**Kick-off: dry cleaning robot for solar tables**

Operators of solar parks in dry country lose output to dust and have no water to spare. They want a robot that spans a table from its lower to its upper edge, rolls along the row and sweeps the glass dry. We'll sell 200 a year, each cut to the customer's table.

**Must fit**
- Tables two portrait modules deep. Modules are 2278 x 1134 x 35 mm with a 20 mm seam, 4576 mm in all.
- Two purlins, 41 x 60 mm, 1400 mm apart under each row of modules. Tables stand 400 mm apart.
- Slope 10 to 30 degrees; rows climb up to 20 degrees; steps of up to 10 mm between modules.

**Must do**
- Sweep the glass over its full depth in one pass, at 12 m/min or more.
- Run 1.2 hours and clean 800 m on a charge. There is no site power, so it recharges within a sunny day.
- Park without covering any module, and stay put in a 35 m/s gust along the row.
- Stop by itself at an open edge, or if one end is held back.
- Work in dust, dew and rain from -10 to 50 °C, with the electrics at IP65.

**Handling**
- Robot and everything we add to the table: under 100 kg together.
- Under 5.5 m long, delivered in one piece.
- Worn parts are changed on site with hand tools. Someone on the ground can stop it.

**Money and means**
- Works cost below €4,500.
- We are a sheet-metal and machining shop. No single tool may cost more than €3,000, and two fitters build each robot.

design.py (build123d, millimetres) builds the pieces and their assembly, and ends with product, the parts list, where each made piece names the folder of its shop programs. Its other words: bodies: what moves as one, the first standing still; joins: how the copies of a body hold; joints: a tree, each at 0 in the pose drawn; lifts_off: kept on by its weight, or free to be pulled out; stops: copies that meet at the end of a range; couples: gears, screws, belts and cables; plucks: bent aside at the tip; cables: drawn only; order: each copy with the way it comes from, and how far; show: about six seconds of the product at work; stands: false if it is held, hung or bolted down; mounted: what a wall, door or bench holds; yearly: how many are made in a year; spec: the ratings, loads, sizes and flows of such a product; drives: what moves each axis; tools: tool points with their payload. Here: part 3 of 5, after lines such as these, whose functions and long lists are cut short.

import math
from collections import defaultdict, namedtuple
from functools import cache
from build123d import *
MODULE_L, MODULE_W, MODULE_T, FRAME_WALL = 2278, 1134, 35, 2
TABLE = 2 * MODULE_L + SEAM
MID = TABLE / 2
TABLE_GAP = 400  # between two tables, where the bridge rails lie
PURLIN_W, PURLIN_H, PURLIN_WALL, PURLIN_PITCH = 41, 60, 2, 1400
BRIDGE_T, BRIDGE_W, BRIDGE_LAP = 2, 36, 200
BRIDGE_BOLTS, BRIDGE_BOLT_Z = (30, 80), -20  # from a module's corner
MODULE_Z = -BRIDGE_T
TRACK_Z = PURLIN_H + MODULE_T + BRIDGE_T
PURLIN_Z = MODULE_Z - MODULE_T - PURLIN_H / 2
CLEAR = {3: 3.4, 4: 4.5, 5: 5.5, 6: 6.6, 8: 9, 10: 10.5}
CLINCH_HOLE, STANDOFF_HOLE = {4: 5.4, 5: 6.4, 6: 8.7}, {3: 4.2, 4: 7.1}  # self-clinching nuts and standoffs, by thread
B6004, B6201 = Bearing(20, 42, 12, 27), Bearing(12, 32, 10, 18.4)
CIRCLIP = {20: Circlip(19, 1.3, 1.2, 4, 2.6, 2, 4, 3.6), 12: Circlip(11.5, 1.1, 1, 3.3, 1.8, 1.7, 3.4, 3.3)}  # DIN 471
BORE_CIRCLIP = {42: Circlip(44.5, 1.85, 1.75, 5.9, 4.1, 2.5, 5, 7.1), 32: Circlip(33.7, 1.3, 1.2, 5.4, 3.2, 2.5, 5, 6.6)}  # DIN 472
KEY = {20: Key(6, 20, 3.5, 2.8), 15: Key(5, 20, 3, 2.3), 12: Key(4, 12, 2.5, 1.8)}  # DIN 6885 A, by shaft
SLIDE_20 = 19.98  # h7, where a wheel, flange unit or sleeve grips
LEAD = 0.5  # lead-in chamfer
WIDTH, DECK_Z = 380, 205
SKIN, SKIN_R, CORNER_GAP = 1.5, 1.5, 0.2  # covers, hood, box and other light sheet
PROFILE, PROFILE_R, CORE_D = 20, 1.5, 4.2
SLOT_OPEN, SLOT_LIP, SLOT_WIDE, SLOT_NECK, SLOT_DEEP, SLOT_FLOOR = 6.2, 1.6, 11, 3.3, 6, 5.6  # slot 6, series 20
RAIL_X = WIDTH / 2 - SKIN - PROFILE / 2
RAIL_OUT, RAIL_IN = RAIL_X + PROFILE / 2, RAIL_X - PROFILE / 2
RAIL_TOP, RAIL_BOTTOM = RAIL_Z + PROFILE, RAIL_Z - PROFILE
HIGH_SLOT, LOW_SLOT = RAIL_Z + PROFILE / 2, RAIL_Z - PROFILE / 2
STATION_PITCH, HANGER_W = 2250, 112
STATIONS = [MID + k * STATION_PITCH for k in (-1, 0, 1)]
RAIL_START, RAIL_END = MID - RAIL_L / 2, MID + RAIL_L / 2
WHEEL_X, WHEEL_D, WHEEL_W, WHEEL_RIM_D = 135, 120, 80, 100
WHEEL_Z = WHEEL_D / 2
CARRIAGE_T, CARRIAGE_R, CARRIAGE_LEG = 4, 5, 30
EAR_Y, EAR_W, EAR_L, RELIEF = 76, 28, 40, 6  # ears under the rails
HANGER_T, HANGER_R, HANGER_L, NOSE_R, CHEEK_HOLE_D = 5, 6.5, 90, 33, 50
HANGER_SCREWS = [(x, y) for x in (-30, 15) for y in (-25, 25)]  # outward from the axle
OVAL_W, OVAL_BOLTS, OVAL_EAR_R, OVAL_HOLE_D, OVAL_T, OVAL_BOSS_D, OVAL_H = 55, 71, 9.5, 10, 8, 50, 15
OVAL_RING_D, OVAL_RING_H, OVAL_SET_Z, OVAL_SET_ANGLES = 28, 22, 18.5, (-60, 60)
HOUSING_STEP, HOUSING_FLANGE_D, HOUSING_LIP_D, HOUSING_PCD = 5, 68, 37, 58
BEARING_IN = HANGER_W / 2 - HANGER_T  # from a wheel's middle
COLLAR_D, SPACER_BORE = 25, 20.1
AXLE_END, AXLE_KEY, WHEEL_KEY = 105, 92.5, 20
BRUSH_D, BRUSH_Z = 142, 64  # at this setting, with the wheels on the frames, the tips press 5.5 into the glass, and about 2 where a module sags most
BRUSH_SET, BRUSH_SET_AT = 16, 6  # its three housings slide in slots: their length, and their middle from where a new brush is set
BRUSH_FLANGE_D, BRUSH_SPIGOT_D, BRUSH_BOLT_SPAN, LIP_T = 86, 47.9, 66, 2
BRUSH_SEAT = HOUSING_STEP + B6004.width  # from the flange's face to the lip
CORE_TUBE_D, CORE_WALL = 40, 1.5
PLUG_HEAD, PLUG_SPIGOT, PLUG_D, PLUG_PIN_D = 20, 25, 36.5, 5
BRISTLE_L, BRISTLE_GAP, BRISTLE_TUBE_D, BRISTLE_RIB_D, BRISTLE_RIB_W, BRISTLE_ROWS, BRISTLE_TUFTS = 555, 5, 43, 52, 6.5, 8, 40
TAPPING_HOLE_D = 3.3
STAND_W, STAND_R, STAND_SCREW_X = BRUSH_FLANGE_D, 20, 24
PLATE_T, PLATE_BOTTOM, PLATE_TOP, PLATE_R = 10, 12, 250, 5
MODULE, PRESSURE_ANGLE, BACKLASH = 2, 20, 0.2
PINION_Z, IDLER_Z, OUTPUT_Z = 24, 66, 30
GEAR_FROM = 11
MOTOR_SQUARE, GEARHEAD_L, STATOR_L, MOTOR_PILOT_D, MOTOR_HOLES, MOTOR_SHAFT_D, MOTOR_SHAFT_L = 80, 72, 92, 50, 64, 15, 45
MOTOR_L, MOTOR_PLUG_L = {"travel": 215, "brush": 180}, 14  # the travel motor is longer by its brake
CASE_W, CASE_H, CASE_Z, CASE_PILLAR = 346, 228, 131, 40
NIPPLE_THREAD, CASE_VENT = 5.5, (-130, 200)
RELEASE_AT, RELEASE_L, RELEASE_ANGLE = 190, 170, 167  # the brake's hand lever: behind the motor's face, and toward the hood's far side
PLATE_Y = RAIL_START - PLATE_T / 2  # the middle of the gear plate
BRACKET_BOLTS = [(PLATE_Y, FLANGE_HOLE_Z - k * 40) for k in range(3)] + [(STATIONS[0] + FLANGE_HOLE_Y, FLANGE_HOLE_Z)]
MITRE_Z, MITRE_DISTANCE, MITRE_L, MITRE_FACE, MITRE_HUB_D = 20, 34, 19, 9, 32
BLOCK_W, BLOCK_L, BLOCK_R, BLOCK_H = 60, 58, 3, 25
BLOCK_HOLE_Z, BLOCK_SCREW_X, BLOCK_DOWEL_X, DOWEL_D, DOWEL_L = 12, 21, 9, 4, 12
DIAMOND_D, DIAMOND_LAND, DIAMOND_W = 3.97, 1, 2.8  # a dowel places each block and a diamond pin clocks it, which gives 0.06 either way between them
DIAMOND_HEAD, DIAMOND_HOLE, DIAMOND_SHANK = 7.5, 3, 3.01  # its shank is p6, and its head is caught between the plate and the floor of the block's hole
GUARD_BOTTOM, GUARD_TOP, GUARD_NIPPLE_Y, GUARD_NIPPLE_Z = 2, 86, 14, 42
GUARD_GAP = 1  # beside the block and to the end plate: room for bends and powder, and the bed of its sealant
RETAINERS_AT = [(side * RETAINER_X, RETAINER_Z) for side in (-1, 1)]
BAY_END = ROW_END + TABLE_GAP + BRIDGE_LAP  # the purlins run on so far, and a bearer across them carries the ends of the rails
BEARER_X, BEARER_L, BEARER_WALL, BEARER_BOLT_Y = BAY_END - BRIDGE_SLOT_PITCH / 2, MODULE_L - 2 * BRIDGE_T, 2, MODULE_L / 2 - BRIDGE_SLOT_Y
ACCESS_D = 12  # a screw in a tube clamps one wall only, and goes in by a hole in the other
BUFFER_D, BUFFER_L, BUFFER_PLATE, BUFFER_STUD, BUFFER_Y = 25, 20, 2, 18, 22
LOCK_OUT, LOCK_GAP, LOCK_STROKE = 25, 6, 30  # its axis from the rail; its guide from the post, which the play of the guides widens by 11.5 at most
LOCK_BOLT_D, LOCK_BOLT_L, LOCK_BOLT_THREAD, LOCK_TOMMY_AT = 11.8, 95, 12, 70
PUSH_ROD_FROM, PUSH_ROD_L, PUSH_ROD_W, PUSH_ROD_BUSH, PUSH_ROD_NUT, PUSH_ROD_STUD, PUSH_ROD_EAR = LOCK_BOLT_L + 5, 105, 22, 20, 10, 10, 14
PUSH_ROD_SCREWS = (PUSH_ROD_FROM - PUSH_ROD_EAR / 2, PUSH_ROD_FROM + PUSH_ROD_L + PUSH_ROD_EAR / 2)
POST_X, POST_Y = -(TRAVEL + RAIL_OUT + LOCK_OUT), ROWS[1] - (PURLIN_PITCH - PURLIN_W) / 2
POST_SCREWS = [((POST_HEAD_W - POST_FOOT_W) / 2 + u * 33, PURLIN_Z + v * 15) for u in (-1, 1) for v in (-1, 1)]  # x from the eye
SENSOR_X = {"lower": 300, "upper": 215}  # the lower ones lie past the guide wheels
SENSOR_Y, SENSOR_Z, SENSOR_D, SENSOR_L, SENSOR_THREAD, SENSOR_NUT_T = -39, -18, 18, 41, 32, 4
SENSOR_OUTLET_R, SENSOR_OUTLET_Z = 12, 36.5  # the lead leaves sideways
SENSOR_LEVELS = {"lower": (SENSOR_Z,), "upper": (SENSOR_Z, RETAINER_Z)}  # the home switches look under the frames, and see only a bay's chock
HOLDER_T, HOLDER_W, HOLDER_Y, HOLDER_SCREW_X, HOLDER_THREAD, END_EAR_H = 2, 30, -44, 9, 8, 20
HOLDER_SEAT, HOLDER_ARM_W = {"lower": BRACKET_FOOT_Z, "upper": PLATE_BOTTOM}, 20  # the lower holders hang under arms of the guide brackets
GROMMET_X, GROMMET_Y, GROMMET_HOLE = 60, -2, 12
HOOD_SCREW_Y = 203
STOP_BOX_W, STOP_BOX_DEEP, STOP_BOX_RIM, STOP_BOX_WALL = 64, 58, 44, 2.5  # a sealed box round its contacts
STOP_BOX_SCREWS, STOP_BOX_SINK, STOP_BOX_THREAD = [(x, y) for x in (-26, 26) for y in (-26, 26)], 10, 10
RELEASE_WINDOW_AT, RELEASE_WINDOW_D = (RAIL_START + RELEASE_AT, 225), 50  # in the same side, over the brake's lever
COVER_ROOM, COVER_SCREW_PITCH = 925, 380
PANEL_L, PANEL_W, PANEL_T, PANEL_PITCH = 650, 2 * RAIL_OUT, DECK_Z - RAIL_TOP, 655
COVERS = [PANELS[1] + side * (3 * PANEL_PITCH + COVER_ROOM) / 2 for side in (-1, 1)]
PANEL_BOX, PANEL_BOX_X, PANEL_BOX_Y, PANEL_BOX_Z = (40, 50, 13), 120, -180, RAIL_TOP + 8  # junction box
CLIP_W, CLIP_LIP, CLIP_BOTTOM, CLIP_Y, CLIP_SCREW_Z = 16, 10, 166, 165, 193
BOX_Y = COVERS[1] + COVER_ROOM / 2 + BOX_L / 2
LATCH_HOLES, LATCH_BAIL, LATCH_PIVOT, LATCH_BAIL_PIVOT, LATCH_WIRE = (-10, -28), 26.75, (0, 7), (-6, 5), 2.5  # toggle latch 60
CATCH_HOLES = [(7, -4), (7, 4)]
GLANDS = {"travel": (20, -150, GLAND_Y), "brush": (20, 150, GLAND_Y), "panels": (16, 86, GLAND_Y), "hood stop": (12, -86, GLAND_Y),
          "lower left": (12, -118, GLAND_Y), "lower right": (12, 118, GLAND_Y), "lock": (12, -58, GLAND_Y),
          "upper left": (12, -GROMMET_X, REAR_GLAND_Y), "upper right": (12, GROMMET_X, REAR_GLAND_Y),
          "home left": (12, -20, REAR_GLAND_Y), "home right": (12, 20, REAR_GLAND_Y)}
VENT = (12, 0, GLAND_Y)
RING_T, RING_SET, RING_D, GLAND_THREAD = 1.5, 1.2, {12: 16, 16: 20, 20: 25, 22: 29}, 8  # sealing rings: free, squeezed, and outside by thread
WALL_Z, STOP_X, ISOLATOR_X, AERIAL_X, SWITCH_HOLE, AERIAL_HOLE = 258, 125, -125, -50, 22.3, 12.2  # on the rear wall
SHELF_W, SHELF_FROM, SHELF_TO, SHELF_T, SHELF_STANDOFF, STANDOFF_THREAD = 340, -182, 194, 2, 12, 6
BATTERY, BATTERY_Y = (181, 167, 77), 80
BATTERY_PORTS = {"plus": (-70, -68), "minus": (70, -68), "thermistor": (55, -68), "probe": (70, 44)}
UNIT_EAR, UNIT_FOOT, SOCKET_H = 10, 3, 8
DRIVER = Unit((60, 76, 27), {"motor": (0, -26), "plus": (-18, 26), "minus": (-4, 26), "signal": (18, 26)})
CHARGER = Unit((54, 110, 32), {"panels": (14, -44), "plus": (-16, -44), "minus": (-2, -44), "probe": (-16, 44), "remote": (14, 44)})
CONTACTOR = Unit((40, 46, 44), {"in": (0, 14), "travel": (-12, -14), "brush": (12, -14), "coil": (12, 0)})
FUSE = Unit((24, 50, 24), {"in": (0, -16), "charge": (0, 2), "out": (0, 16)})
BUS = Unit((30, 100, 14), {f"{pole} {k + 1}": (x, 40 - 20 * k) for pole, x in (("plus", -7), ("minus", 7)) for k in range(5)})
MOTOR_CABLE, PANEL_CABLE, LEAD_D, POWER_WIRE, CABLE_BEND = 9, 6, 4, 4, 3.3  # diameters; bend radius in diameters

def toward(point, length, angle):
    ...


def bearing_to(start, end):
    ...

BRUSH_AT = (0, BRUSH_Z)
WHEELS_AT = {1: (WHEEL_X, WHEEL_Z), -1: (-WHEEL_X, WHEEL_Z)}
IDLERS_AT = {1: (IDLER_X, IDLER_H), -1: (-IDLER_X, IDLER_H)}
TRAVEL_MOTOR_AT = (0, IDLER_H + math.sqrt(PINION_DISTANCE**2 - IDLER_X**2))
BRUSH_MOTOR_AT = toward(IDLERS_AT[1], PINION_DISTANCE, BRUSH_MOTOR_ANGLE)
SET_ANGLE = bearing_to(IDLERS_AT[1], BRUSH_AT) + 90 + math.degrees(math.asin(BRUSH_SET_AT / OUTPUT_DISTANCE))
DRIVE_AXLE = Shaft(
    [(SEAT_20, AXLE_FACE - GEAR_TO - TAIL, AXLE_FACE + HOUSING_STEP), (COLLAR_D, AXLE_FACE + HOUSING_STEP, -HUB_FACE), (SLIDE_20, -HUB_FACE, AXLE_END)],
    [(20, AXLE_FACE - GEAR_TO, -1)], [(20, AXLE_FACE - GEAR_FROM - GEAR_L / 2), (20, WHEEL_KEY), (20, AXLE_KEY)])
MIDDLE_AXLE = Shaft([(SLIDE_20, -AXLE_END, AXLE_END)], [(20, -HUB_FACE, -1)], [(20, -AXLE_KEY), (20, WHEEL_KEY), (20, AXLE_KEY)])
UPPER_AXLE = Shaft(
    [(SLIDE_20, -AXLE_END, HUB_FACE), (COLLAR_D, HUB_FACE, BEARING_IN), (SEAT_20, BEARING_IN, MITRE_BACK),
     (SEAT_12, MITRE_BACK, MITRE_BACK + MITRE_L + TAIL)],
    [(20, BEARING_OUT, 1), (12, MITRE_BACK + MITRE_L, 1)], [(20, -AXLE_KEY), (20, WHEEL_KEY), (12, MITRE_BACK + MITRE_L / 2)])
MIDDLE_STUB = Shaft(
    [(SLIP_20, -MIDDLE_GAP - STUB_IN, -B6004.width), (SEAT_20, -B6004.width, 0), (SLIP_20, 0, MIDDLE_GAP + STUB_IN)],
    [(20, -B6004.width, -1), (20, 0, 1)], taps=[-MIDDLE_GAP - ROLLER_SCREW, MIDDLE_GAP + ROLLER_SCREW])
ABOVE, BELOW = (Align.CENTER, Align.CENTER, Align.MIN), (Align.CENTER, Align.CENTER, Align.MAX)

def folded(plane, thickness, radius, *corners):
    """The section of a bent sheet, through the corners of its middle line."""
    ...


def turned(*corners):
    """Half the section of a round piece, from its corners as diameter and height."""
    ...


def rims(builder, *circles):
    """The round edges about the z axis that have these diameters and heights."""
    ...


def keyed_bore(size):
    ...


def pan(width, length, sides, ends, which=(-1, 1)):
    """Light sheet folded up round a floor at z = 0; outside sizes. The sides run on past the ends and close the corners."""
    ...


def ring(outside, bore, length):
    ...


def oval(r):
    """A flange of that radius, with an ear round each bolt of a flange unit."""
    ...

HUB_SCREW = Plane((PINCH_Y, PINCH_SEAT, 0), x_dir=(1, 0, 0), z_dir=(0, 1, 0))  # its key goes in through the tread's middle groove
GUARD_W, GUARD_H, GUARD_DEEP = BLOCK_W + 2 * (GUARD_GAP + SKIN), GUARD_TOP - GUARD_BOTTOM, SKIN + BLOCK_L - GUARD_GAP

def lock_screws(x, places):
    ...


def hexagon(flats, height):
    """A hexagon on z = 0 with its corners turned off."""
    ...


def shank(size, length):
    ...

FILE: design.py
@cache
def make_lock_nut(size):
    flats, body, crown, high = {6: (10, 5.2, 9.4, 7), 8: (13, 6.8, 12.2, 9.2), 10: (16, 8.4, 15, 11.4)}[size]  # ISO 7040
    with BuildPart() as nut:
        add(hexagon(flats, body))
        Cylinder(crown / 2, high, align=ABOVE)
        fillet(rims(nut, (crown, high)), size / 9)
        Hole(size / 2)
    return nut.part


@cache
def make_flange_nut():
    with BuildPart() as nut:  # DIN 6923 M6; the teeth under its flange aren't drawn
        add(hexagon(10, 6))
        revolve(turned((0, 0), (14.2, 0), (14.2, 1.1), (9.6, 2.1), (0, 2.1)), axis=Axis.Z)
        Hole(6 / 2)
    return nut.part


@cache
def make_washer(outside, bore, thickness):
    return ring(outside, bore, thickness)


@cache
def make_clinch_nut(size):
    hole, (body, high) = CLINCH_HOLE[size], {4: (7.9, 2), 5: (8.7, 2), 6: (11, 4)}[size]
    with BuildPart() as nut:
        revolve(turned((size, -0.9), (hole, -0.9), (hole, 0), (body, 0), (body, high), (size, high)), axis=Axis.Z)
    return nut.part


@cache
def make_blind_standoff():
    with BuildPart() as standoff:
        Cylinder(STANDOFF_HOLE[4] / 2, SHELF_STANDOFF, align=ABOVE)
        with Locations((0, 0, SHELF_STANDOFF)):
            Hole(4 / 2, STANDOFF_THREAD)
    return standoff.part


@cache
def make_clinch_stud(d, length):
    with BuildPart() as stud:  # its head is flush with the sheet at z = 0
        Cylinder(d / 2, length, align=ABOVE)
        chamfer(rims(stud, (d, length)), 0.6)
    return stud.part


@cache
def make_grease_nipple():
    with BuildPart() as nipple:  # DIN 71412 A, M6
        revolve(shank(6, NIPPLE_THREAD), axis=Axis.Z)
        with BuildSketch():
            RegularPolygon(7 / 2, 6, major_radius=False, rotation=30)
        extrude(amount=3)
        revolve(turned((0, 3), (6, 3), (4.9, 4.4), (4.9, 5.8), (6.5, 6.8), (6.5, 7.9), (3.2, 10.5), (0, 10.5)), axis=Axis.Z)
        with Locations((0, 0, 10.5)):
            Cylinder(1, 1, mode=Mode.SUBTRACT)
            with Locations((0, 0, -0.9)):
                Sphere(0.9)  # the ball that closes it
        with Locations((0, 0, -NIPPLE_THREAD)):
            Cylinder(1.25, NIPPLE_THREAD + 3, align=ABOVE, mode=Mode.SUBTRACT)
    return nipple.part


@cache
def make_spring_pin():
    with BuildPart() as pin:  # ISO 8752, as it sits in its hole
        Cylinder(PLUG_PIN_D / 2, CORE_TUBE_D)
        chamfer(pin.edges().filter_by(GeomType.CIRCLE), 0.6)
        Hole(PLUG_PIN_D / 2 - 1)
        Box(0.6, PLUG_PIN_D, CORE_TUBE_D, align=(Align.CENTER, Align.MAX, Align.CENTER), mode=Mode.SUBTRACT)
    return pin.part


@cache
def make_hammer_nut():
    """Its shoulders bear under the slot's lips at z = 0; the slot runs along x."""
    with BuildPart() as nut:
        with BuildSketch(Plane.YZ):
            Polygon((-5, 0), (-5, -2.1), (-4, -3.1), (4, -3.1), (5, -2.1), (5, 0), align=None)
        extrude(amount=2.9, both=True)
        with BuildSketch() as neck:
            Rectangle(5.8, 5.8)
            fillet([corner for corner in neck.vertices() if corner.X * corner.Y > 0], 2.6)
        extrude(amount=1.3)
        Hole(5 / 2)
    return nut.part


@cache
def make_case_pillar():
    with BuildPart() as pillar:
        add(hexagon(7, CASE_PILLAR))
        revolve(shank(4, 8), axis=Axis.Z)
        with Locations((0, 0, CASE_PILLAR)):
            Hole(4 / 2, 8)
    return pillar.part


@cache
def make_rivet():
    grip = SKIN + 1
    with BuildPart() as rivet:
        Cylinder(3 / 2, grip, align=BELOW)
        with BuildSketch(Plane.XZ):
            for face, way in ((0, 1), (-grip, -1)):
                with BuildLine():
                    Polyline((0, face + way * 1.8), (0, face), (2.6, face))
                    RadiusArc((2.6, face), (0, face + way * 1.8), -way * 2.8)
                make_face()
        revolve(axis=Axis.Z)
    return rivet.part


@cache
def make_rivet_sealant():
    """A dab over the head of a rivet, inside the box."""
    with BuildPart() as dab:
        Cylinder(5, 3.5, align=ABOVE)
        fillet(rims(dab, (10, 3.5)), 3)
        add(make_rivet(), mode=Mode.SUBTRACT)
    return dab.part


@cache
def make_dowel():
    with BuildPart() as dowel:
        Cylinder(DOWEL_D / 2, DOWEL_L, align=ABOVE)
        chamfer(dowel.edges().filter_by(GeomType.CIRCLE), 0.4)
    return dowel.part


@cache
def make_diamond_pin():
    """Its shank is pressed in up to the head, which bears on two lands and is relieved along x, toward the dowel."""
    land = (DIAMOND_LAND / 2, math.sqrt(DIAMOND_D**2 - DIAMOND_LAND**2) / 2)
    side = [(land[0], -DOWEL_D), (land[0], -land[1]), (DIAMOND_W / 2, 0), land, (land[0], DOWEL_D)]
    with BuildPart() as pin:
        Cylinder(DIAMOND_SHANK / 2, DOWEL_L / 2, align=ABOVE)
        with Locations((0, 0, DOWEL_L / 2)):
            Cylinder(DIAMOND_D / 2, DIAMOND_HEAD, align=ABOVE)
        ends = pin.edges().filter_by(GeomType.CIRCLE).sort_by(Axis.Z)
        chamfer([ends[0], ends[-1]], 0.4)
        with BuildSketch(Plane.XY.offset(DOWEL_L / 2)):
            Circle(DOWEL_D)
            Polygon(*side, *[(-x, -y) for x, y in side], align=None, mode=Mode.SUBTRACT)
        extrude(amount=DIAMOND_HEAD, mode=Mode.SUBTRACT)
    return pin.part


@cache
def make_key(size):
    with BuildPart() as key:
        with BuildSketch():
            SlotOverall(KEY[size].length, KEY[size].width)
        extrude(amount=KEY[size].width)
        chamfer(key.edges().group_by(Axis.Z)[0] + key.edges().group_by(Axis.Z)[-1], 0.25)
    return key.part


@cache
def make_circlip(size):
    clip = CIRCLIP[size]
    inner, across = clip.groove / 2, (clip.gap + clip.wide) / 2
    with BuildPart() as circlip:
        with BuildSketch():
            with Locations((0, 0.2 * clip.back)):
                Circle(inner + 0.8 * clip.back)
            with Locations((-across, -0.6 * inner), (across, -0.6 * inner)):
                Rectangle(clip.wide, inner + clip.lug, align=(Align.CENTER, Align.MAX))
            Circle(inner + clip.lug, mode=Mode.INTERSECT)
            Circle(inner, mode=Mode.SUBTRACT)
            Rectangle(clip.gap, inner + 2 * clip.lug, align=(Align.CENTER, Align.MAX), mode=Mode.SUBTRACT)
            down = math.sqrt((inner + clip.lug - clip.hole) ** 2 - across**2)
            with Locations((-across, -down), (across, -down)):
                Circle(clip.hole / 2, mode=Mode.SUBTRACT)
        extrude(amount=clip.thick)
    return circlip.part


@cache
def make_bore_circlip(size):
    clip = BORE_CIRCLIP[size]
    outer, across = clip.groove / 2, (clip.gap + clip.wide) / 2
    with BuildPart() as circlip:
        with BuildSketch():
            Circle(outer)
            with Locations((0, -0.2 * clip.back)):
                Circle(outer - 0.8 * clip.back, mode=Mode.SUBTRACT)
            Rectangle(clip.gap + 2 * clip.wide, size, align=(Align.CENTER, Align.MAX))
            Circle(outer, mode=Mode.INTERSECT)
            Circle(outer - clip.lug, mode=Mode.SUBTRACT)
            Rectangle(clip.gap, size, align=(Align.CENTER, Align.MAX), mode=Mode.SUBTRACT)
            down = math.sqrt((outer - clip.lug + clip.hole) ** 2 - across**2)
            with Locations((-across, -down), (across, -down)):
                Circle(clip.hole / 2, mode=Mode.SUBTRACT)
        extrude(amount=clip.thick)
    return circlip.part


@cache
def make_inner_ring(bearing):
    with BuildPart() as inner:
        add(ring(bearing.ring, bearing.bore, bearing.width))
        chamfer(rims(inner, (bearing.bore, 0), (bearing.bore, bearing.width)), 0.4)
    return inner.part


@cache
def make_outer_ring(bearing):
    """With the balls and the two sunk seals."""
    with BuildPart() as outer:
        add(ring(bearing.outside, bearing.ring + 0.6, bearing.width))
        chamfer(rims(outer, (bearing.outside, 0), (bearing.outside, bearing.width)), 0.4)
        with Locations((0, 0, 0), (0, 0, bearing.width)):
            Hole(bearing.outside / 2 - 3, 0.3)
    return outer.part


@cache
def make_flange_unit():
    """Its housing, with the outer ring that swivels in it."""
    with BuildPart() as housing:
        extrude(oval(OVAL_W / 2), amount=OVAL_T)
        Cylinder(OVAL_BOSS_D / 2, OVAL_H, align=ABOVE)
        fillet(rims(housing, (OVAL_BOSS_D, OVAL_H)), 2)
        Hole((OVAL_RING_D + 0.6) / 2)
        with Locations((0, 0, 0), (0, 0, OVAL_H)):
            Hole(B6004.outside / 2, 1)
        with GridLocations(OVAL_BOLTS, 0, 2, 1):
            Hole(OVAL_HOLE_D / 2)
    return housing.part


@cache
def make_flange_unit_ring():
    with BuildPart() as inner:
        with Locations((0, 0, 1)):
            add(ring(OVAL_RING_D, 20, OVAL_RING_H - 1))
        chamfer(inner.edges().filter_by(GeomType.CIRCLE), 0.4)
        with Locations(*[Plane((0, 0, OVAL_SET_Z), z_dir=(*toward((0, 0), 1, angle), 0)) for angle in OVAL_SET_ANGLES]):
            Cylinder(5 / 2, OVAL_RING_D, align=ABOVE, mode=Mode.SUBTRACT)
    return inner.part


@cache
def make_shaft_seal(d, width):
    with BuildPart() as seal:
        revolve(turned((d, 0), (d, width - 0.4), (d - 0.8, width), (d - 3, width), (d - 3, 1), (COLLAR_D + 3, 1),
                       (COLLAR_D + 1.6, width - 0.6), (COLLAR_D - 0.3, width - 1), (COLLAR_D + 1.6, 0)), axis=Axis.Z)
    return seal.part


@cache
def make_motor_case(length):
    """Planetary head and brushless motor behind the mounting face at z = 0."""
    with BuildPart() as case:
        with BuildSketch():
            RectangleRounded(MOTOR_SQUARE, MOTOR_SQUARE, 6)
        extrude(amount=-GEARHEAD_L)
        with BuildSketch(Plane.XY.offset(-GEARHEAD_L)) as stator:
            Rectangle(MOTOR_SQUARE - 2, MOTOR_SQUARE - 2)
            chamfer(stator.vertices(), 12)
        extrude(amount=-STATOR_L)
        Cylinder(MOTOR_SQUARE / 2 - 4, length, align=BELOW)  # cap over the Hall sensors, and over the brake if it has one
        fillet(rims(case, (MOTOR_SQUARE - 8, -length)), 3)
        with Locations((0, 0, -length - MOTOR_PLUG_L)):
            add(hexagon(17, MOTOR_PLUG_L))  # the ring of the cable's plug
        Cylinder((MOTOR_PILOT_D - 0.03) / 2, 3, align=ABOVE)
        chamfer(rims(case, (MOTOR_PILOT_D - 0.03, 3)), LEAD)
        Hole(20.1 / 2, 20)
        with GridLocations(MOTOR_HOLES, MOTOR_HOLES, 2, 2):
            Hole(6 / 2, 14)
    return case.part


@cache
def make_motor_shaft():
    key, shoulder = KEY[MOTOR_SHAFT_D], PLATE_T + GEAR_FROM
    with BuildPart() as output:
        revolve(turned((0, -19.9), (20, -19.9), (20, shoulder), (MOTOR_SHAFT_D, shoulder), (MOTOR_SHAFT_D, MOTOR_SHAFT_L), (0, MOTOR_SHAFT_L)), axis=Axis.Z)
        chamfer(rims(output, (MOTOR_SHAFT_D, MOTOR_SHAFT_L)), LEAD)
        with BuildSketch(Plane((MOTOR_SHAFT_D / 2 - key.in_shaft, 0, (shoulder + MOTOR_SHAFT_L) / 2), x_dir=(0, 0, 1), z_dir=(1, 0, 0))):
            SlotOverall(key.length, key.width)
        extrude(amount=key.width)
    return output.part


@cache
def make_brake_release():
    """A stirrup that pivots on the brake's cap, with its stem along x."""
    cap = MOTOR_SQUARE / 2 - 4
    with BuildPart() as lever:
        with BuildSketch():
            Circle(cap + 4.5)
            Circle(cap + 2, mode=Mode.SUBTRACT)
            with Locations((-6, 0)):
                Rectangle(MOTOR_SQUARE, 2 * MOTOR_SQUARE, align=(Align.MAX, Align.CENTER), mode=Mode.SUBTRACT)
        extrude(amount=6, both=True)
        with Locations(*[Plane((0, side * cap, 0), z_dir=(0, side, 0)) for side in (-1, 1)]):
            Cylinder(4, 3, align=ABOVE)
        with Locations(Plane((cap + 3, 0, 0), z_dir=(1, 0, 0))):
            Cylinder(4, RELEASE_L - cap - 3, align=ABOVE)
        with Locations((RELEASE_L, 0, 0)):
            Sphere(10)
    return lever.part


@cache
def make_mitre_gear():
    """Its back is at z = 0, with a tooth on the x axis."""
    pitch = MODULE * MITRE_Z / 2
    apex, inward = Vector(0, 0, MITRE_DISTANCE), 1 - MITRE_FACE / (pitch * math.sqrt(2))
    heel = Plane((pitch, 0, MITRE_DISTANCE - pitch), x_dir=(1, 0, 1), z_dir=(-1, 0, 1))
    toe = Plane(apex + (heel.origin - apex) * inward, x_dir=heel.x_dir, z_dir=heel.z_dir)
    flank = [(-1.5 * MODULE, 0.9 * MODULE), (0, (math.pi * MODULE / 2 - 1.5 * BACKLASH) / 2), (MODULE, 0.27 * MODULE)]  # height, half thickness
    with BuildPart() as tooth:
        for plane, size in ((heel, 1), (toe, inward)):
            with BuildSketch(plane):
                with BuildLine():
                    sides = [ThreePointArc(*[(size * high, side * size * half) for high, half in flank]) for side in (-1, 1)]
                    for end in (0, 1):
                        Line(sides[0] @ end, sides[1] @ end)
                make_face()
        loft(ruled=True)
    root = heel.from_local_coords((-1.25 * MODULE, 0, 0))
    front = apex + (root - apex) * ((MITRE_DISTANCE - MITRE_L) / (MITRE_DISTANCE - root.Z))
    with BuildPart() as gear:
        revolve(turned((0, 0), (MITRE_HUB_D, 0), (MITRE_HUB_D, root.Z - root.X + MITRE_HUB_D / 2 - 0.5), (2 * root.X, root.Z - 0.5),
                       (2 * root.X, root.Z), (2 * front.X, MITRE_L), (0, MITRE_L)), axis=Axis.Z)
        with PolarLocations(0, MITRE_Z):
            add(tooth.part)
        Hole(12 / 2)
        chamfer(rims(gear, (12, 0)), LEAD)
        extrude(keyed_bore(12), amount=MITRE_L, mode=Mode.SUBTRACT)
    return gear.part


def row_angle(row, z):
    """A row of bristles goes once round in the length of its sleeve; at the middle, +x lies between two rows."""
    return 360 * ((row + 0.5) / BRISTLE_ROWS + z / BRISTLE_L)


@cache
def make_bristle_sleeve():
    """A tube with a spiral rib under each row of tufts, about its middle."""
    with BuildSketch(Plane.XY.offset(-BRISTLE_L / 2)) as section:
        Circle(BRISTLE_TUBE_D / 2)
        with PolarLocations(0, BRISTLE_ROWS, start_angle=row_angle(0, -BRISTLE_L / 2)):
            Rectangle(BRISTLE_RIB_D, BRISTLE_RIB_W, align=(Align.MIN, Align.CENTER))
        Circle(BRISTLE_RIB_D / 2, mode=Mode.INTERSECT)
    with BuildPart() as sleeve:
        add(Solid.extrude_linear_with_rotation(section.sketch.face(), (0, 0, -BRISTLE_L / 2), (0, 0, BRISTLE_L), 360))
        Cylinder((CORE_TUBE_D + 0.2) / 2, BRISTLE_L, mode=Mode.SUBTRACT)
        with Locations(Plane((BRISTLE_TUBE_D / 2, 0, 0), z_dir=(1, 0, 0))):
            Cylinder(CLEAR[4] / 2, 6, mode=Mode.SUBTRACT)
    return sleeve.part


@cache
def make_bristles():
    """The tufts of one sleeve. They flare until each row is closed, so that eight strokes a turn pass every line of the glass under them."""
    step, root, tip = BRISTLE_L / BRISTLE_TUFTS, BRISTLE_RIB_D / 2, BRUSH_D / 2
    places = [(row, (k + 0.5) * step - BRISTLE_L / 2 + (2 if row % 2 else -2)) for row in range(BRISTLE_ROWS) for k in range(BRISTLE_TUFTS)]
    with BuildPart() as tuft:
        with BuildSketch(Plane.XZ):
            Polygon((root, -2), (tip, -step / 2), (tip, step / 2), (root, 2), align=None)
        extrude(amount=0.5, both=True)  # a tuft of 0.2 mm bristles as one flat fan, from where it leaves its hole in the rib
    with BuildPart() as tufts:
        with Locations(*[Location((0, 0, z), row_angle(row, z)) for row, z in places]):
            add(tuft.part)
    return tufts.part


@cache
def make_sensor():
    with BuildPart() as sensor:  # its face is at z = 0, and its lead leaves toward +x
        revolve(turned((0, 0), (SENSOR_D - 2, 0), (SENSOR_D, 1), (SENSOR_D, SENSOR_THREAD), (SENSOR_D - 2, SENSOR_THREAD), (SENSOR_D - 2, SENSOR_L),
                       (0, SENSOR_L)), axis=Axis.Z)
        with Locations(Plane((0, 0, SENSOR_OUTLET_Z), z_dir=(1, 0, 0))):
            Cylinder(3, SENSOR_OUTLET_R, align=ABOVE)
    return sensor.part


@cache
def make_seam_bead(deep):
    """Sealant in the open corner of a folded box, about the corner's outside point; it plugs the bend relief too."""
    bend, leg = SKIN + SKIN_R, 8
    with BuildPart() as bead:
        with BuildSketch(Plane.XY.offset(SKIN)):
            Polygon((-SKIN, -SKIN), (-leg, -SKIN), (-SKIN, -leg), align=None)
        extrude(amount=deep - SKIN)
        with Locations((-bend, -bend, bend)):
            Sphere(bend)
        with Locations((-2 * leg, -2 * leg)):
            add(pan(4 * leg, 4 * leg, deep, deep), mode=Mode.SUBTRACT)
    return max(bead.solids(), key=lambda solid: solid.volume)


@cache
def make_guard_bead():
    """The sealant in which a mitre guard is bedded: along its three edges on the end plate at z = 0, and round the block."""
    leg, foot = 4, Plane((0, -GUARD_H / 2, 0), x_dir=(-1, 0, 0), z_dir=(0, 1, 0))
    with BuildPart() as bead:
        with Locations((0, leg / 2)):
            Box(GUARD_W + 2 * leg, GUARD_H + leg, leg, align=ABOVE)
        chamfer(bead.edges().group_by(Axis.Z)[-1].sort_by(Axis.Y)[1:], leg - GUARD_GAP)
        with Locations((0, 0, GUARD_GAP)):
            Box(GUARD_W, GUARD_H, leg, align=ABOVE, mode=Mode.SUBTRACT)
        with Locations((0, -SKIN)):
            Box(GUARD_W - 2 * SKIN, GUARD_H, leg, align=ABOVE, mode=Mode.SUBTRACT)
        for width, length, radius, start, end, mode in (
                (GUARD_W - 2 * SKIN, BLOCK_L, SKIN_R, GUARD_BOTTOM, BLOCK_H, Mode.ADD),  # between guard and block
                (GUARD_W, BLOCK_L + SKIN, SKIN_R + SKIN, 0, GUARD_BOTTOM, Mode.ADD),  # under the guard's lower edge
                (BLOCK_W, BLOCK_L, BLOCK_R, 0, BLOCK_H, Mode.SUBTRACT)):
            with BuildSketch(foot.offset(start - GUARD_BOTTOM)) as plan:
                Rectangle(width, length, align=(Align.CENTER, Align.MIN))
                fillet(plan.vertices().group_by(Axis.Y)[-1], radius)
            extrude(amount=end - start, mode=mode)
    return bead.part


@cache
def make_window_plug():
    d = RELEASE_WINDOW_D
    with BuildPart() as plug:
        revolve(turned((0, 2.5), (d + 6, 2.5), (d + 8, 1.5), (d + 8, 0), (d, 0), (d, -SKIN), (d + 1.4, -SKIN),
                       (d - 2, -5), (d - 6, -5), (d - 6, 0), (0, 0)), axis=Axis.Z)
    return plug.part


@cache
def make_grommet():
    t = CARRIAGE_T
    with BuildPart() as grommet:
        revolve(turned((5, 2), (15, 2), (16, 1.5), (16, 0), (GROMMET_HOLE, 0), (GROMMET_HOLE, -t), (13.4, -t), (10, -t - 3), (5, -t - 3)), axis=Axis.Z)
    return grommet.part


@cache
def make_harness_clip():
    """A nylon loop on a foot that locks in the slot, which runs along x."""
    with BuildPart() as clip:
        with BuildSketch(Plane.YZ):
            with Locations((0, 11.25)):
                RectangleRounded(14, 22.5, 2.5)
                with Locations((0, 0.9)):
                    RectangleRounded(11.6, 18.3, 1.3, mode=Mode.SUBTRACT)
            Rectangle(5.8, SLOT_LIP, align=(Align.CENTER, Align.MAX))
            with Locations((0, -SLOT_LIP)):
                Rectangle(10, 1.6, align=(Align.CENTER, Align.MAX))
        extrude(amount=2.9, both=True)
    return clip.part


@cache
def make_gland(size):
    flats, high, bore = {20: (24, 26, MOTOR_CABLE), 16: (19, 23, PANEL_CABLE), 12: (15, 21, LEAD_D)}[size]
    with BuildPart() as gland:
        add(hexagon(flats, 5))
        with Locations((0, 0, 6)):
            add(hexagon(flats, 8))
        Cylinder(flats / 2 - 0.5, high, align=ABOVE)
        fillet(rims(gland, (flats - 1, high)), 3)
        Cylinder(size / 2, GLAND_THREAD, align=BELOW)
        Hole(bore / 2)  # with its rubber insert closed on the cable
    return gland.part


@cache
def make_vent():
    with BuildPart() as vent:  # its membrane lets the box breathe, and keeps water out
        add(hexagon(17, 4))
        Cylinder(8, 7, align=ABOVE)
        fillet(rims(vent, (16, 7)), 1.5)
        Cylinder(VENT[0] / 2, GLAND_THREAD, align=BELOW)
    return vent.part


def framed(width, length, deep, lip, edge):
    """The aluminium frame of a solar panel, top at z = 0: a lip over the glass and a flange below."""
    with BuildPart() as frame:
        Box(width, length, deep, align=BELOW)
        chamfer(frame.edges().group_by(Axis.Z)[-1], edge)
        with Locations((0, 0, -1.5)):
            Box(width - 2 * FRAME_WALL, length - 2 * FRAME_WALL, deep - 3, align=BELOW, mode=Mode.SUBTRACT)
        Box(width - 2 * lip, length - 2 * lip, 4, mode=Mode.SUBTRACT)
        Box(width - 4 * lip, length - 4 * lip, 2 * deep, mode=Mode.SUBTRACT)
    return frame.part


def laminate(width, length):
    with BuildPart() as glass:
        with Locations((0, 0, -1.5)):
            Box(width - 8, length - 8, 4, align=BELOW)  # bedded in sealant, 2 short of the frame
    return glass.part


@cache
def make_panel_frame():
    with BuildPart() as frame:
        add(framed(PANEL_W, PANEL_L, PANEL_T, 9, 1))
        with Locations(*[Plane((0, end * CLIP_Y, CLIP_SCREW_Z - DECK_Z), z_dir=(1, 0, 0)) for end in (-1, 1)]):
            Hole(TAPPING_HOLE_D / 2)
    return frame.part


@cache
def make_panel_glass():
    return laminate(PANEL_W, PANEL_L)


@cache
def make_panel_cells():
    with BuildPart() as cells:
        with Locations((0, 0, -1.5)):
            with GridLocations(29, 206, 12, 3):
                Box(27, 202, 0.5, align=ABOVE)
    return cells.part


@cache
def make_junction_box():
    with BuildPart() as box:
        Box(*PANEL_BOX, align=BELOW)
        fillet(box.edges().filter_by(Axis.Z), 4)
    return box.part


@cache
def make_module_frame():
    with BuildPart() as frame:
        add(framed(MODULE_W, MODULE_L, MODULE_T, 11, BRIDGE_T))
        with Locations(*[Plane((side * (MODULE_W / 2 - x), 0, BRIDGE_BOLT_Z - MODULE_Z), z_dir=(0, 1, 0)) for side in (-1, 1) for x in BRIDGE_BOLTS]):
            Hole(CLEAR[6] / 2)  # drilled on site, for the bridge rails
    return frame.part


@cache
def make_module_glass():
    return laminate(MODULE_W, MODULE_L)


@cache
def make_module_cells():
    """Two fields of 6 x 12 half cells."""
    with BuildSketch() as pair:
        Rectangle(181, 183)
        chamfer(pair.vertices(), 8)
        Rectangle(181, 2, mode=Mode.SUBTRACT)
    with BuildPart() as cells:
        with BuildSketch(Plane.XY.offset(-1.5)):
            with GridLocations(0, 1126, 1, 2):
                with GridLocations(184, 185.5, 6, 6):
                    add(pair.sketch)
        extrude(amount=0.5)
    return cells.part


@cache
def make_purlin():
    """From the gap between the tables to the end of a bay."""
    with BuildPart() as purlin:
        with BuildSketch(Plane.YZ.offset(TABLE_GAP / 2)):
            RectangleRounded(PURLIN_W, PURLIN_H, 4)
            RectangleRounded(PURLIN_W - 2 * PURLIN_WALL, PURLIN_H - 2 * PURLIN_WALL, 2, mode=Mode.SUBTRACT)
        extrude(amount=BAY_END - TABLE_GAP / 2)
        with Locations((BEARER_X, 0, PURLIN_H / 2)):
            Hole(CLEAR[6] / 2, 2 * PURLIN_WALL)
        with Locations(*[Plane((-POST_X - x, PURLIN_W / 2, z - PURLIN_Z), z_dir=(0, 1, 0)) for x, z in POST_SCREWS]):
            CounterBoreHole(CLEAR[6] / 2, ACCESS_D / 2, 2 * PURLIN_WALL)  # on site only the purlin that takes the lock post has these
    return purlin.part


@cache
def make_buffer():
    with BuildPart() as buffer:
        with Locations((0, 0, BUFFER_PLATE)):
            Cylinder(BUFFER_D / 2, BUFFER_L - BUFFER_PLATE, align=ABOVE)
        fillet(rims(buffer, (BUFFER_D, BUFFER_L)), 1.5)
    return buffer.part


@cache
def make_buffer_stud():
    with BuildPart() as stud:
        Cylinder(BUFFER_D / 2, BUFFER_PLATE, align=ABOVE)
        revolve(shank(6, BUFFER_STUD), axis=Axis.Z)
    return stud.part


PUSH_ROD_END = PUSH_ROD_FROM + PUSH_ROD_BUSH + LOCK_STROKE + PUSH_ROD_NUT


@cache
def make_lock_actuator():
    """The motor lies next to the foot, beside the lead screw."""
    with BuildPart() as case:
        with BuildSketch(Plane.XY.offset(PUSH_ROD_FROM)) as section:
            with Locations((-LOCK_OUT, 0)):
                Rectangle(LOCK_OUT + PUSH_ROD_W / 2, PUSH_ROD_W, align=(Align.MIN, Align.CENTER))
            fillet(section.vertices().group_by(Axis.X)[-1], 8)
        extrude(amount=PUSH_ROD_L)
        with BuildSketch(Plane.YZ.offset(-LOCK_OUT)):
            with Locations((0, PUSH_ROD_FROM + PUSH_ROD_L / 2)):
                RectangleRounded(PROFILE + PUSH_ROD_EAR, PUSH_ROD_L + 2 * PUSH_ROD_EAR, 3)
        extrude(amount=UNIT_FOOT)
        with Locations(*lock_screws(0, PUSH_ROD_SCREWS)):
            Hole(CLEAR[5] / 2)
        bush = PUSH_ROD_FROM + PUSH_ROD_BUSH
        revolve(turned((0, PUSH_ROD_FROM), (8.1, PUSH_ROD_FROM), (8.1, bush), (12.1, bush), (12.1, PUSH_ROD_END), (0, PUSH_ROD_END)),
                axis=Axis.Z, mode=Mode.SUBTRACT)
    return case.part


@cache
def make_lock_actuator_rod():
    stud, nut = LOCK_BOLT_L - PUSH_ROD_STUD, PUSH_ROD_END - PUSH_ROD_NUT
    with BuildPart() as rod:
        revolve(turned((0, stud), (6, stud), (6, LOCK_BOLT_L), (8, LOCK_BOLT_L), (8, nut), (12, nut), (12, PUSH_ROD_END), (0, PUSH_ROD_END)), axis=Axis.Z)
        chamfer(rims(rod, (6, stud)), LEAD)
    return rod.part


@cache
def make_latch_base():
    with BuildPart() as base:
        with BuildSketch():
            with Locations((-14.4, 0)):
                RectangleRounded(37.2, 10.7, 2)
            with Locations(*[(x, 0) for x in LATCH_HOLES]):
                Circle(3.1 / 2, mode=Mode.SUBTRACT)
        extrude(amount=1)
        with BuildSketch(Plane.XZ.offset(4.35), Plane.XZ.offset(-5.35)):
            with Locations(LATCH_PIVOT):
                Circle(4.2)
                Rectangle(8.4, LATCH_PIVOT[1], align=(Align.CENTER, Align.MAX))
        extrude(amount=1)
        with Locations((LATCH_PIVOT[0], 0, LATCH_PIVOT[1])):
            Cylinder(1.5, 14, rotation=(90, 0, 0))
    return base.part


@cache
def make_latch_lever():
    with BuildPart() as lever:
        with BuildSketch(Plane.XZ):
            with Locations(LATCH_PIVOT):
                Circle(5.5)
            Polygon((0, 12.5), (-32, 12.5), (-38, 14.5), (-38, 13.5), (-32, 11.5), (-27, 10.5), (-8, 2.6), (-1, 1.6), align=None)
            with Locations(LATCH_PIVOT):
                Circle(1.55, mode=Mode.SUBTRACT)
            with Locations(LATCH_BAIL_PIVOT):
                Circle(LATCH_WIRE / 2, mode=Mode.SUBTRACT)
        extrude(amount=6.5, both=True)
        with BuildSketch(Plane.XZ):
            Polygon((-32, 0), (8, 0), (8, 13), (0, 13), (0, 11.5), (-32, 11.5), align=None)
        extrude(amount=5.5, both=True, mode=Mode.SUBTRACT)
    return lever.part


@cache
def make_latch_bail():
    """About its pivot in the lever."""
    with BuildPart() as bail:
        with BuildLine():
            path = FilletPolyline((0, -2), (0, -9.5), (LATCH_BAIL, -9.5), (LATCH_BAIL, 9.5), (0, 9.5), (0, 2), radius=2.5)
        with BuildSketch(Plane.XZ.offset(2)):
            Circle(LATCH_WIRE / 2)
        sweep(path=path)
    return bail.part


@cache
def make_catch_plate():
    """The bail bears on its hook at x = 0."""
    with BuildPart() as catch:
        with BuildSketch():
            with Locations((5.5, 0)):
                RectangleRounded(10, 16, 1.5)
            with Locations(*CATCH_HOLES):
                Circle(3.1 / 2, mode=Mode.SUBTRACT)
        extrude(amount=1)
        extrude(folded(Plane.XZ, 1, 1, (3, 0.5), (-0.5, 0.5), (-0.5, 9), (2, 9)), amount=5, both=True)
    return catch.part


def wired_unit(unit, fins=0):
    """A module on a foot with two screw holes, and a socket on top for each lead."""
    width, length, high = unit.size
    with BuildPart() as module:
        with BuildSketch():
            RectangleRounded(width, length + 2 * UNIT_EAR, 3)
            with GridLocations(0, length + UNIT_EAR, 1, 2):
                Circle(CLEAR[4] / 2, mode=Mode.SUBTRACT)
        extrude(amount=UNIT_FOOT)
        with BuildSketch():
            RectangleRounded(width, length, 3)
        extrude(amount=high)
        if fins:
            with Locations((0, 0, high)):
                with GridLocations(0, 5, 1, fins):
                    Box(width, 3, 6, align=BELOW, mode=Mode.SUBTRACT)
        with Locations(*[(x, y, high) for x, y in unit.ports.values()]):
            Box(12, 12, SOCKET_H, align=ABOVE)
    return module.part


@cache
def make_motor_driver():
    return wired_unit(DRIVER, fins=7)


@cache
def make_charger():
    return wired_unit(CHARGER, fins=14)


@cache
def make_contactor():
    return wired_unit(CONTACTOR)


@cache
def make_fuse_holder():
    return wired_unit(FUSE)


@cache
def make_bus_block():
    return wired_unit(BUS)


@cache
def make_battery():
    with BuildPart() as battery:
        Box(*BATTERY, align=ABOVE)
        fillet(battery.edges(), 3)
        with Locations(*[(x, y, BATTERY[2]) for x, y in BATTERY_PORTS.values()]):
            Cylinder(7, SOCKET_H, align=ABOVE)
    return battery.part


STOP_DEEP, STOP_TRAVEL, ISOLATOR_DEEP, ISOLATOR_STUD_X, AERIAL_DEEP = 47, 5, 42, 10, 14


@cache
def make_stop_body():
    with BuildPart() as body:
        revolve(turned((0, -13), (22, -13), (22, 0), (29.5, 0), (29.5, 11), (18.3, 11), (18.3, 4), (0, 4)), axis=Axis.Z)
        fillet(rims(body, (29.5, 11)), 1.2)
    return body.part

@cache
def make_stop_head():
    with BuildPart() as head:
        revolve(turned((0, 4 + STOP_TRAVEL), (18.1, 4 + STOP_TRAVEL), (18.1, 20), (40, 20), (40, 39), (0, 39)), axis=Axis.Z)
        fillet(rims(head, (40, 39)), 9.5)
    return head.part


@cache
def make_stop_contacts():
    with BuildPart() as contacts:
        with Locations((0, 0, -13)):
            Box(29.5, 29.5, 6, align=BELOW)
            Box(10, 38, STOP_DEEP - 13, align=BELOW)
    return contacts.part


def stop_box_half(deep, hole):
    """Open toward +z, with a pillar for a screw in each corner and a knock-out in its floor."""
    with BuildPart() as half:
        with BuildSketch():
            RectangleRounded(STOP_BOX_W, STOP_BOX_W, 6)
        extrude(amount=deep)
        with BuildSketch(Plane.XY.offset(STOP_BOX_WALL)):
            RectangleRounded(STOP_BOX_W - 2 * STOP_BOX_WALL, STOP_BOX_W - 2 * STOP_BOX_WALL, 6 - STOP_BOX_WALL)
            with Locations(*STOP_BOX_SCREWS):
                Circle(5, mode=Mode.SUBTRACT)
        extrude(amount=deep, mode=Mode.SUBTRACT)
        Hole(hole / 2)
    return half.part


@cache
def make_stop_box():
    with BuildPart() as box:
        add(stop_box_half(STOP_BOX_RIM, SWITCH_HOLE))
        with Locations(*[(x, y, STOP_BOX_RIM) for x, y in STOP_BOX_SCREWS]):
            Hole(4 / 2, STOP_BOX_THREAD)
    return box.part


@cache
def make_stop_box_lid():
    with BuildPart() as lid:  # its gasket is drawn as part of it
        add(stop_box_half(STOP_BOX_DEEP - STOP_BOX_RIM, GLANDS["hood stop"][0] + 0.2))
        with Locations(*[Plane((x, y, 0), z_dir=(0, 0, -1)) for x, y in STOP_BOX_SCREWS]):
            CounterBoreHole(CLEAR[4] / 2, 7.5 / 2, STOP_BOX_SINK)
    return lid.part


@cache
def make_isolator_body():
    """It goes in from behind the wall, whose outer face is at z = 0."""
    with BuildPart() as body:
        with BuildSketch(Plane.XY.offset(-SKIN)):
            RectangleRounded(40, 40, 6)
        extrude(amount=-30)
        with Locations((-ISOLATOR_STUD_X, 0, -SKIN), (ISOLATOR_STUD_X, 0, -SKIN)):
            Cylinder(4, ISOLATOR_DEEP - SKIN, align=BELOW)
        with Locations((0, 0, -SKIN)):
            Box(7, 12, ISOLATOR_DEEP - SKIN, align=BELOW)  # socket of its auxiliary contact
        revolve(turned((0, -SKIN), (22, -SKIN), (22, 10), (10.1, 10), (10.1, 3.1), (14.1, 3.1), (14.1, 0), (0, 0)), axis=Axis.Z)
    return body.part


@cache
def make_isolator_key():
    with BuildPart() as key:
        revolve(turned((0, 0), (14, 0), (14, 3), (10, 3), (10, 10.5), (18, 10.5), (18, 14), (0, 14)), axis=Axis.Z)
        with BuildSketch(Plane.XY.offset(14)):
            SlotOverall(20, 7, rotation=90)
        extrude(amount=14)
    return key.part


@cache
def make_aerial():
    with BuildPart() as aerial:
        revolve(turned((0, -AERIAL_DEEP), (12, -AERIAL_DEEP), (12, 0), (46, 0), (44, 15), (0, 15)), axis=Axis.Z)
        fillet(rims(aerial, (44, 15)), 5)
    return aerial.part


# ---- Where each copy lies, what it moves with, and in which order it goes in
UP, DOWN, RIGHT, LEFT = Vector(0, 0, 1), Vector(0, 0, -1), Vector(1, 0, 0), Vector(-1, 0, 0)
UPHILL, DOWNHILL = Vector(0, 1, 0), Vector(0, -1, 0)
SIDES = (1, -1)
PLACES, BODIES, JOINS = defaultdict(list), {"table": []}, []
# Every machine screw and pillar goes in with medium threadlocker, which also seals the tapped holes of the gear case; it isn't drawn


def at(x, y, z, z_dir=UP, x_dir=None):
    """A place on the robot, with z from the track."""
    if x_dir is None:
        x_dir = UPHILL if abs(z_dir.X) > 0.5 else RIGHT
    return Plane((x, y, z + TRACK_Z), x_dir=x_dir, z_dir=z_dir).location


def numbers(vector):
    return [round(value, 4) + 0.0 for value in vector]


def point(x, y, z):
    return numbers((x, y, z + TRACK_Z))


def way_of(place, way=UP):
    return (place * Pos(way)).position - place.position


def copy_of(piece, place, body="frame"):
    PLACES[piece].append(place)
    name = f"{piece}-{len(PLACES[piece])}"
    BODIES.setdefault(body, []).append(name)
    return name


def join(names, other, how):
    JOINS.extend([name, other, how] for name in names)


class Steps(list):
    """An order of assembly, for the whole robot or for a group that is built aside."""

    def put(self, names, way=None, travel=0, **more):
        self.append({"put": list(names), **({"from": numbers(way), "travel": travel} if travel else {}), **more})
        return list(names)

    def fit(self, piece, places, travel=0, way=UP, body="frame"):
        """Copies of one piece, each coming from a direction of its own coordinates."""
        names, lots = [], defaultdict(list)
        for place in places:
            names.append(copy_of(piece, place, body))
            lots[tuple(numbers(way_of(place, way)))].append(names[-1])
        for direction, lot in lots.items():
            self.put(lot, direction, travel)
        return names

    def mount(self, name, steps, way=None, travel=0, **more):
        self.append({"group": name, "steps": list(steps)})
        self.put(["@" + name], way, travel, **more)


def meshed(phase, teeth, centre, other_teeth, other_centre, near):
    """The angle of a gap, close to near, of the gear that meshes with one whose gap is at phase."""
    line, step = bearing_to(centre, other_centre), 360 / other_teeth
    gap = line + 180 - (phase - line) * teeth / other_teeth + step / 2
    return near + (gap - near + step / 2) % step - step / 2


def radial(angle):
    return Vector(math.cos(math.radians(angle)), 0, math.sin(math.radians(angle)))


# The pinions' set screws point up, the cross screws of the shafts down
IDLER_PHASE = {side: meshed(90, PINION_Z, TRAVEL_MOTOR_AT, IDLER_Z, IDLERS_AT[side], 90) for side in SIDES}
WHEEL_PHASE = {side: meshed(IDLER_PHASE[side], IDLER_Z, IDLERS_AT[side], OUTPUT_Z, WHEELS_AT[side], 270) for side in SIDES}
BRUSH_IDLER_PHASE = meshed(90, PINION_Z, BRUSH_MOTOR_AT, IDLER_Z, IDLERS_AT[1], 90)
BRUSH_PHASE = meshed(BRUSH_IDLER_PHASE, IDLER_Z, IDLERS_AT[1], OUTPUT_Z, BRUSH_AT, 270)
LINE = {1: "A", -1: "B"}
ENDS = (at(0, 0, 0), at(0, TABLE, 0, UP, LEFT))  # the table's two edges, each with y toward the middle
BOX, RAISED = at(0, BOX_Y, RAIL_TOP), Pos(0, 0, RING_SET)
NAMED = {}  # copies that joints, couples and later steps speak of


def on_wheels(side, y, z_dir=UPHILL):
    return at(side * WHEEL_X, y, WHEEL_Z, z_dir, radial(WHEEL_PHASE[side]))


def on_brush(y, z_dir=UPHILL):
    return at(0, y, BRUSH_Z, z_dir, radial(BRUSH_PHASE))


def in_slot(y):
    """A brush housing whose flange lies on the uphill face of a plate."""
    return at(0, y, BRUSH_Z, UPHILL, radial(SET_ANGLE))


def across(place, r, z):
    """On the keyway's side of a shaft, looking outward."""
    return place * Plane((r, 0, z), x_dir=UP, z_dir=RIGHT).location


def fit_key(steps, place, key, body):
    size, middle = key
    steps.fit(f"Key {KEY[size].width}", [across(place, size / 2 - KEY[size].in_shaft, middle)], 10, body=body)


def fit_circlip(steps, place, circlip, body, travel=45):
    size, face, side = circlip
    steps.fit(f"Circlip {size}", [place * Pos(0, 0, min(face, face + side * CIRCLIP[size].thick))], travel, side * UP, body)


def fit_bearing(steps, number, place, way, seat, outer="frame", inner="frame", travel=30):
    """Presses a bearing into its seat, and gives the name of the inner ring."""
    rings = [copy_of(f"Outer ring {number}", place, outer), copy_of(f"Inner ring {number}", place, inner)]
    steps.put(rings, way_of(place, way), travel)
    join(rings[:1], seat, "press")
    return rings[1]


def fit_housing(steps, place, journal, body, travel=60):
    group = Steps()
    (housing,) = group.fit("Bearing housing", [place])
    join([fit_bearing(group, 6004, place, DOWN, housing, inner=body)], journal, "press")
    steps.mount(housing.lower(), group, way_of(place), travel)


def brush_housing(place):
    """With its bearing; gives the steps, and the names of housing and inner ring."""
    steps = Steps()
    (housing,) = steps.fit("Brush housing", [place])
    return steps, housing, fit_bearing(steps, 6004, place * Pos(0, 0, -BRUSH_SEAT), UP, housing, inner="brush")


def bolt_brush_housing(steps, place):
    bolts = [place * Pos(BRUSH_SET_AT, side * BRUSH_BOLT_SPAN / 2, HOUSING_STEP) for side in SIDES]
    steps.fit("Washer M5", bolts, 10)
    steps.fit("Hex bolt M5x16", [bolt * Pos(0, 0, 1) for bolt in bolts], 25)


def fit_nipple(steps, place, owner):
    """On the outer face of a sheet, in a clinch nut."""
    join(steps.fit("Clinch nut M6", [place * Pos(0, 0, -SKIN) * Rot(180, 0, 0)], 10), owner, "press")
    steps.fit("Grease nipple", [place], 10)


def fit_retainers(steps, end):
    places = sorted((ENDS[end] * Pos(x, RAIL_START, z) * Rot(-90, 0, 0) for x, z in RETAINERS_AT), key=lambda place: place.position.X)
    NAMED["retainer", end, -1], NAMED["retainer", end, 1] = steps.fit("Retainer", places, 20)
    steps.fit("Washer M8", [place * Pos(0, 0, -PLATE_T) * Rot(180, 0, 0) for place in places], 10)
    steps.fit("Cap screw M8x25", [place * Pos(0, 0, -PLATE_T - 2) * Rot(180, 0, 0) for place in places], 35)


def fit_sensors(order, end):
    """The leads of the upper edge sensors leave upward, those of the lower ones downward, and those of the home switches inward."""
    name = list(SENSOR_X)[end]
    for side in SIDES:
        steps, place = Steps(), ENDS[end] * Pos(side * SENSOR_X[name], 0)
        (holder,) = steps.fit(("Sensor holder", "Upper sensor holder")[end], [place])
        for z in SENSOR_LEVELS[name]:
            outlet = DOWN if end == 0 else UP if z == SENSOR_Z else side * LEFT
            sensor = place * Plane((0, SENSOR_Y, z), x_dir=outlet, z_dir=DOWNHILL).location
            barrel = Steps()
            (body,) = barrel.fit("Edge sensor", [sensor])
            barrel.fit("Sensor nut", [sensor * Pos(0, 0, SENSOR_Y - HOLDER_Y + HOLDER_T)], 20, DOWN)
            steps.mount(body.lower(), barrel, way_of(sensor), 20)
            steps.fit("Sensor nut", [sensor * Pos(0, 0, SENSOR_Y - HOLDER_Y - SENSOR_NUT_T)], 15, DOWN)
        order.mount(holder.lower(), steps, DOWN, 70)
        order.fit("Button screw M4x8", [place * Pos(k * HOLDER_SCREW_X, PLATE_Y, HOLDER_SEAT[name] - HOLDER_T) * Rot(180, 0, 0) for k in SIDES], 15)


def fit_gland(steps, piece, size, outside, wall):
    steps.fit(f"Sealing ring M{size}", [outside], 10)
    steps.fit(piece, [outside * RAISED], 15)
    steps.fit(f"Gland nut M{size}", [outside * Pos(0, 0, -wall) * Rot(180, 0, 0)], 15)


def fit_stop(steps, place, boxed=False):
    """Where the sheet is no enclosure, the button's nut clamps a sealed box behind it."""
    behind, wall = place * Pos(0, 0, -SKIN) * Rot(180, 0, 0), SKIN
    steps.fit("Sealing ring M22", [place], 10)
    steps.put([copy_of(piece, place * RAISED) for piece in ("Stop button", "Stop button head")], way_of(place), 25)
    if boxed:
        wall += RING_SET + STOP_BOX_WALL
        steps.fit("Sealing ring M22", [behind], 15)
        steps.fit("Stop box", [behind * RAISED], 15)
    steps.fit("Switch nut", [place * Pos(0, 0, -wall - 5)], 45 if boxed else 15, DOWN)
    steps.fit("Stop contacts", [place * RAISED], 40 if boxed else 10, DOWN)
    if boxed:
        lid, outside = Steps(), behind * RAISED * Pos(0, 0, STOP_BOX_DEEP)
        lid.fit("Stop box lid", [outside * Rot(180, 0, 0)])
        fit_gland(lid, "Gland M12", 12, outside, STOP_BOX_WALL)
        steps.mount("stop box lid", lid, way_of(outside), 20)
        steps.fit("Cap screw M4x12", [outside * Pos(x, y, -STOP_BOX_SINK) for x, y in STOP_BOX_SCREWS], 25)


def fit_wheel(steps, kind, place, body, way, travel, tyre_way=UP):
    hub, band = copy_of(f"{kind} hub", place, body), copy_of(f"{kind} tyre", place, body)
    join([band], hub, "overmould")
    wheel = Steps()
    wheel.put([hub])
    wheel.put([band], way_of(place, tyre_way), 100)  # the tyre is cured on its hub, not pushed on
    steps.mount(hub.lower(), wheel, way, travel)
    return hub, band


def seal_corners(steps, piece, place, width, length, owner, count=4):
    corners = [place * Pos(u * width / 2, v * length / 2) * Rot(0, 0, 90 * k) for k, (u, v) in enumerate(((1, 1), (-1, 1), (-1, -1), (1, -1)))]
    join(steps.put([copy_of(piece, corner) for corner in corners[:count]], in_place="poured"), owner, "glue")


def wheel_unit(station, side):
    """A hanger with its axle and flange units; the wheel's halves are clamped on last. The two plates hold the outermost bearings."""
    steps, axle_steps, y, body = Steps(), Steps(), STATIONS[station], f"wheels {LINE[side]}"
    piece, sizes, stop, ends = (("Drive axle", DRIVE_AXLE, -1, [1]), ("Middle axle", MIDDLE_AXLE, -1, [1, -1]),
                                ("Upper axle", UPPER_AXLE, 1, [-1]))[station]
    place = on_wheels(side, y)
    cheeks = {end: at(side * WHEEL_X, y + end * HANGER_W / 2, WHEEL_Z, end * UPHILL) for end in ends}
    studs = {end: [cheek * Pos(k * OVAL_BOLTS / 2, 0) for k in SIDES] for end, cheek in cheeks.items()}
    (hanger,) = steps.fit("Hanger", [at(side * WHEEL_X, y, WHEEL_Z, UP, side * RIGHT)])
    join(steps.fit("Clinch stud M8", [stud * Pos(0, 0, -HANGER_T) for end in ends for stud in studs[end]], 30, DOWN), hanger, "press")
    (axle,) = axle_steps.fit(piece, [place], body=body)
    NAMED["axle", station, side] = axle
    if station == 1:  # the other wheels lie against a collar
        fit_circlip(axle_steps, place, sizes.circlips[0], body, AXLE_END)
    fit_key(axle_steps, place, sizes.keys[1], body)
    steps.mount(axle.lower(), axle_steps, stop * UPHILL, 180)
    for end, cheek in cheeks.items():
        inner = on_wheels(side, y + end * HANGER_W / 2, end * UPHILL)
        steps.put([copy_of("Flange unit", cheek), copy_of("Flange unit ring", inner, body)], end * UPHILL, 60)
        steps.fit("Lock nut M8", [stud * Pos(0, 0, OVAL_T) for stud in studs[end]], 20)
        steps.fit("Set screw M5x5", [across(inner * Rot(0, 0, angle), SLIDE_20 / 2 + 5, OVAL_SET_Z) for angle in OVAL_SET_ANGLES], 10, body=body)
        fit_key(steps, place, (20, end * AXLE_KEY), body)
    if station == 2:
        fit_housing(steps, at(side * WHEEL_X, y + BEARING_IN, WHEEL_Z, UPHILL, UP), axle, body)
        fit_circlip(steps, place, sizes.circlips[0], body)
    halves, crown = [place, place * Rot(0, 0, 180)], HUB_SCREW.z_dir
    for half in sorted(halves, key=lambda half: -way_of(half, crown).Z):  # the one that it stands on comes second
        hub, NAMED["tyre", station, side] = fit_wheel(steps, "Wheel", half, body, way_of(half, crown), 70, crown)
        join([hub], axle, "clamp")
    steps.fit("Cap screw M5x16", [half * HUB_SCREW.location for half in halves], 75, body=body)
    return steps


def brush_stand():
    steps, place, seat = Steps(), on_brush(MID), in_slot(MID + PLATE_T / 2)
    steps.fit("Brush stand", [at(0, MID - PLATE_T / 2, BRUSH_Z, DOWNHILL)])
    group, housing, inner = brush_housing(seat)
    join([inner], *group.fit("Middle stub", [place], 70, body="brush"), "press")
    for circlip in MIDDLE_STUB.circlips:
        fit_circlip(group, place, circlip, "brush")
    steps.mount(housing.lower(), group, UPHILL, 60)
    bolt_brush_housing(steps, seat)
    return steps


def carriage(station):
    steps, y = Steps(), STATIONS[station]
    if station == 1:
        steps.fit("Middle carriage plate", [at(0, y, RAIL_BOTTOM)])
        steps.mount("brush stand", brush_stand(), DOWN, 40)
        steps.fit("Button screw M5x12", [at(side * STAND_SCREW_X, y, RAIL_BOTTOM) for side in SIDES], 20)
    else:
        end = ENDS[station // 2]
        (plate,) = steps.fit("End carriage plate", [end * Pos(0, STATIONS[0], RAIL_BOTTOM)])
        if station == 0:
            join(steps.fit("Clinch nut M5", [at(side * (WIDTH / 2 - CARRIAGE_T), *BRACKET_BOLTS[3], side * LEFT) for side in SIDES], 10), plate, "press")
        join(steps.fit("Grommet", [end * Pos(side * GROMMET_X, GROMMET_Y, RAIL_BOTTOM) for side in SIDES], 15), plate, "snap")
    for side in SIDES:
        steps.mount(f"wheel unit {station + 1}{LINE[side]}", wheel_unit(station, side), side * RIGHT, 0, path=[[0, 0, -40], [side * 150, 0, 0]])
    steps.fit("Button screw M5x10", [at(side * (WHEEL_X + u), y + v, RAIL_BOTTOM) for side in SIDES for u, v in HANGER_SCREWS], 20)
    return steps


def slots(x, ys, z, out=None):
    """Places on both rails at which a screw enters a slot; it comes from the side unless out is given."""
    return [at(side * x, y, z, side * RIGHT if out is None else out, UPHILL) for side in SIDES for y in ys]


CARRIAGE_SLOTS = [slots(RAIL_X, [y + end * EAR_Y for end in ends], RAIL_BOTTOM, DOWN) for y, ends in zip(STATIONS, ([1], [-1, 1], [-1]))]
SKIRT_SLOTS = slots(RAIL_OUT, [HOOD_SCREW_Y] + [y + k * COVER_SCREW_PITCH for y in COVERS for k in (-1, 0, 1)], LOW_SLOT)
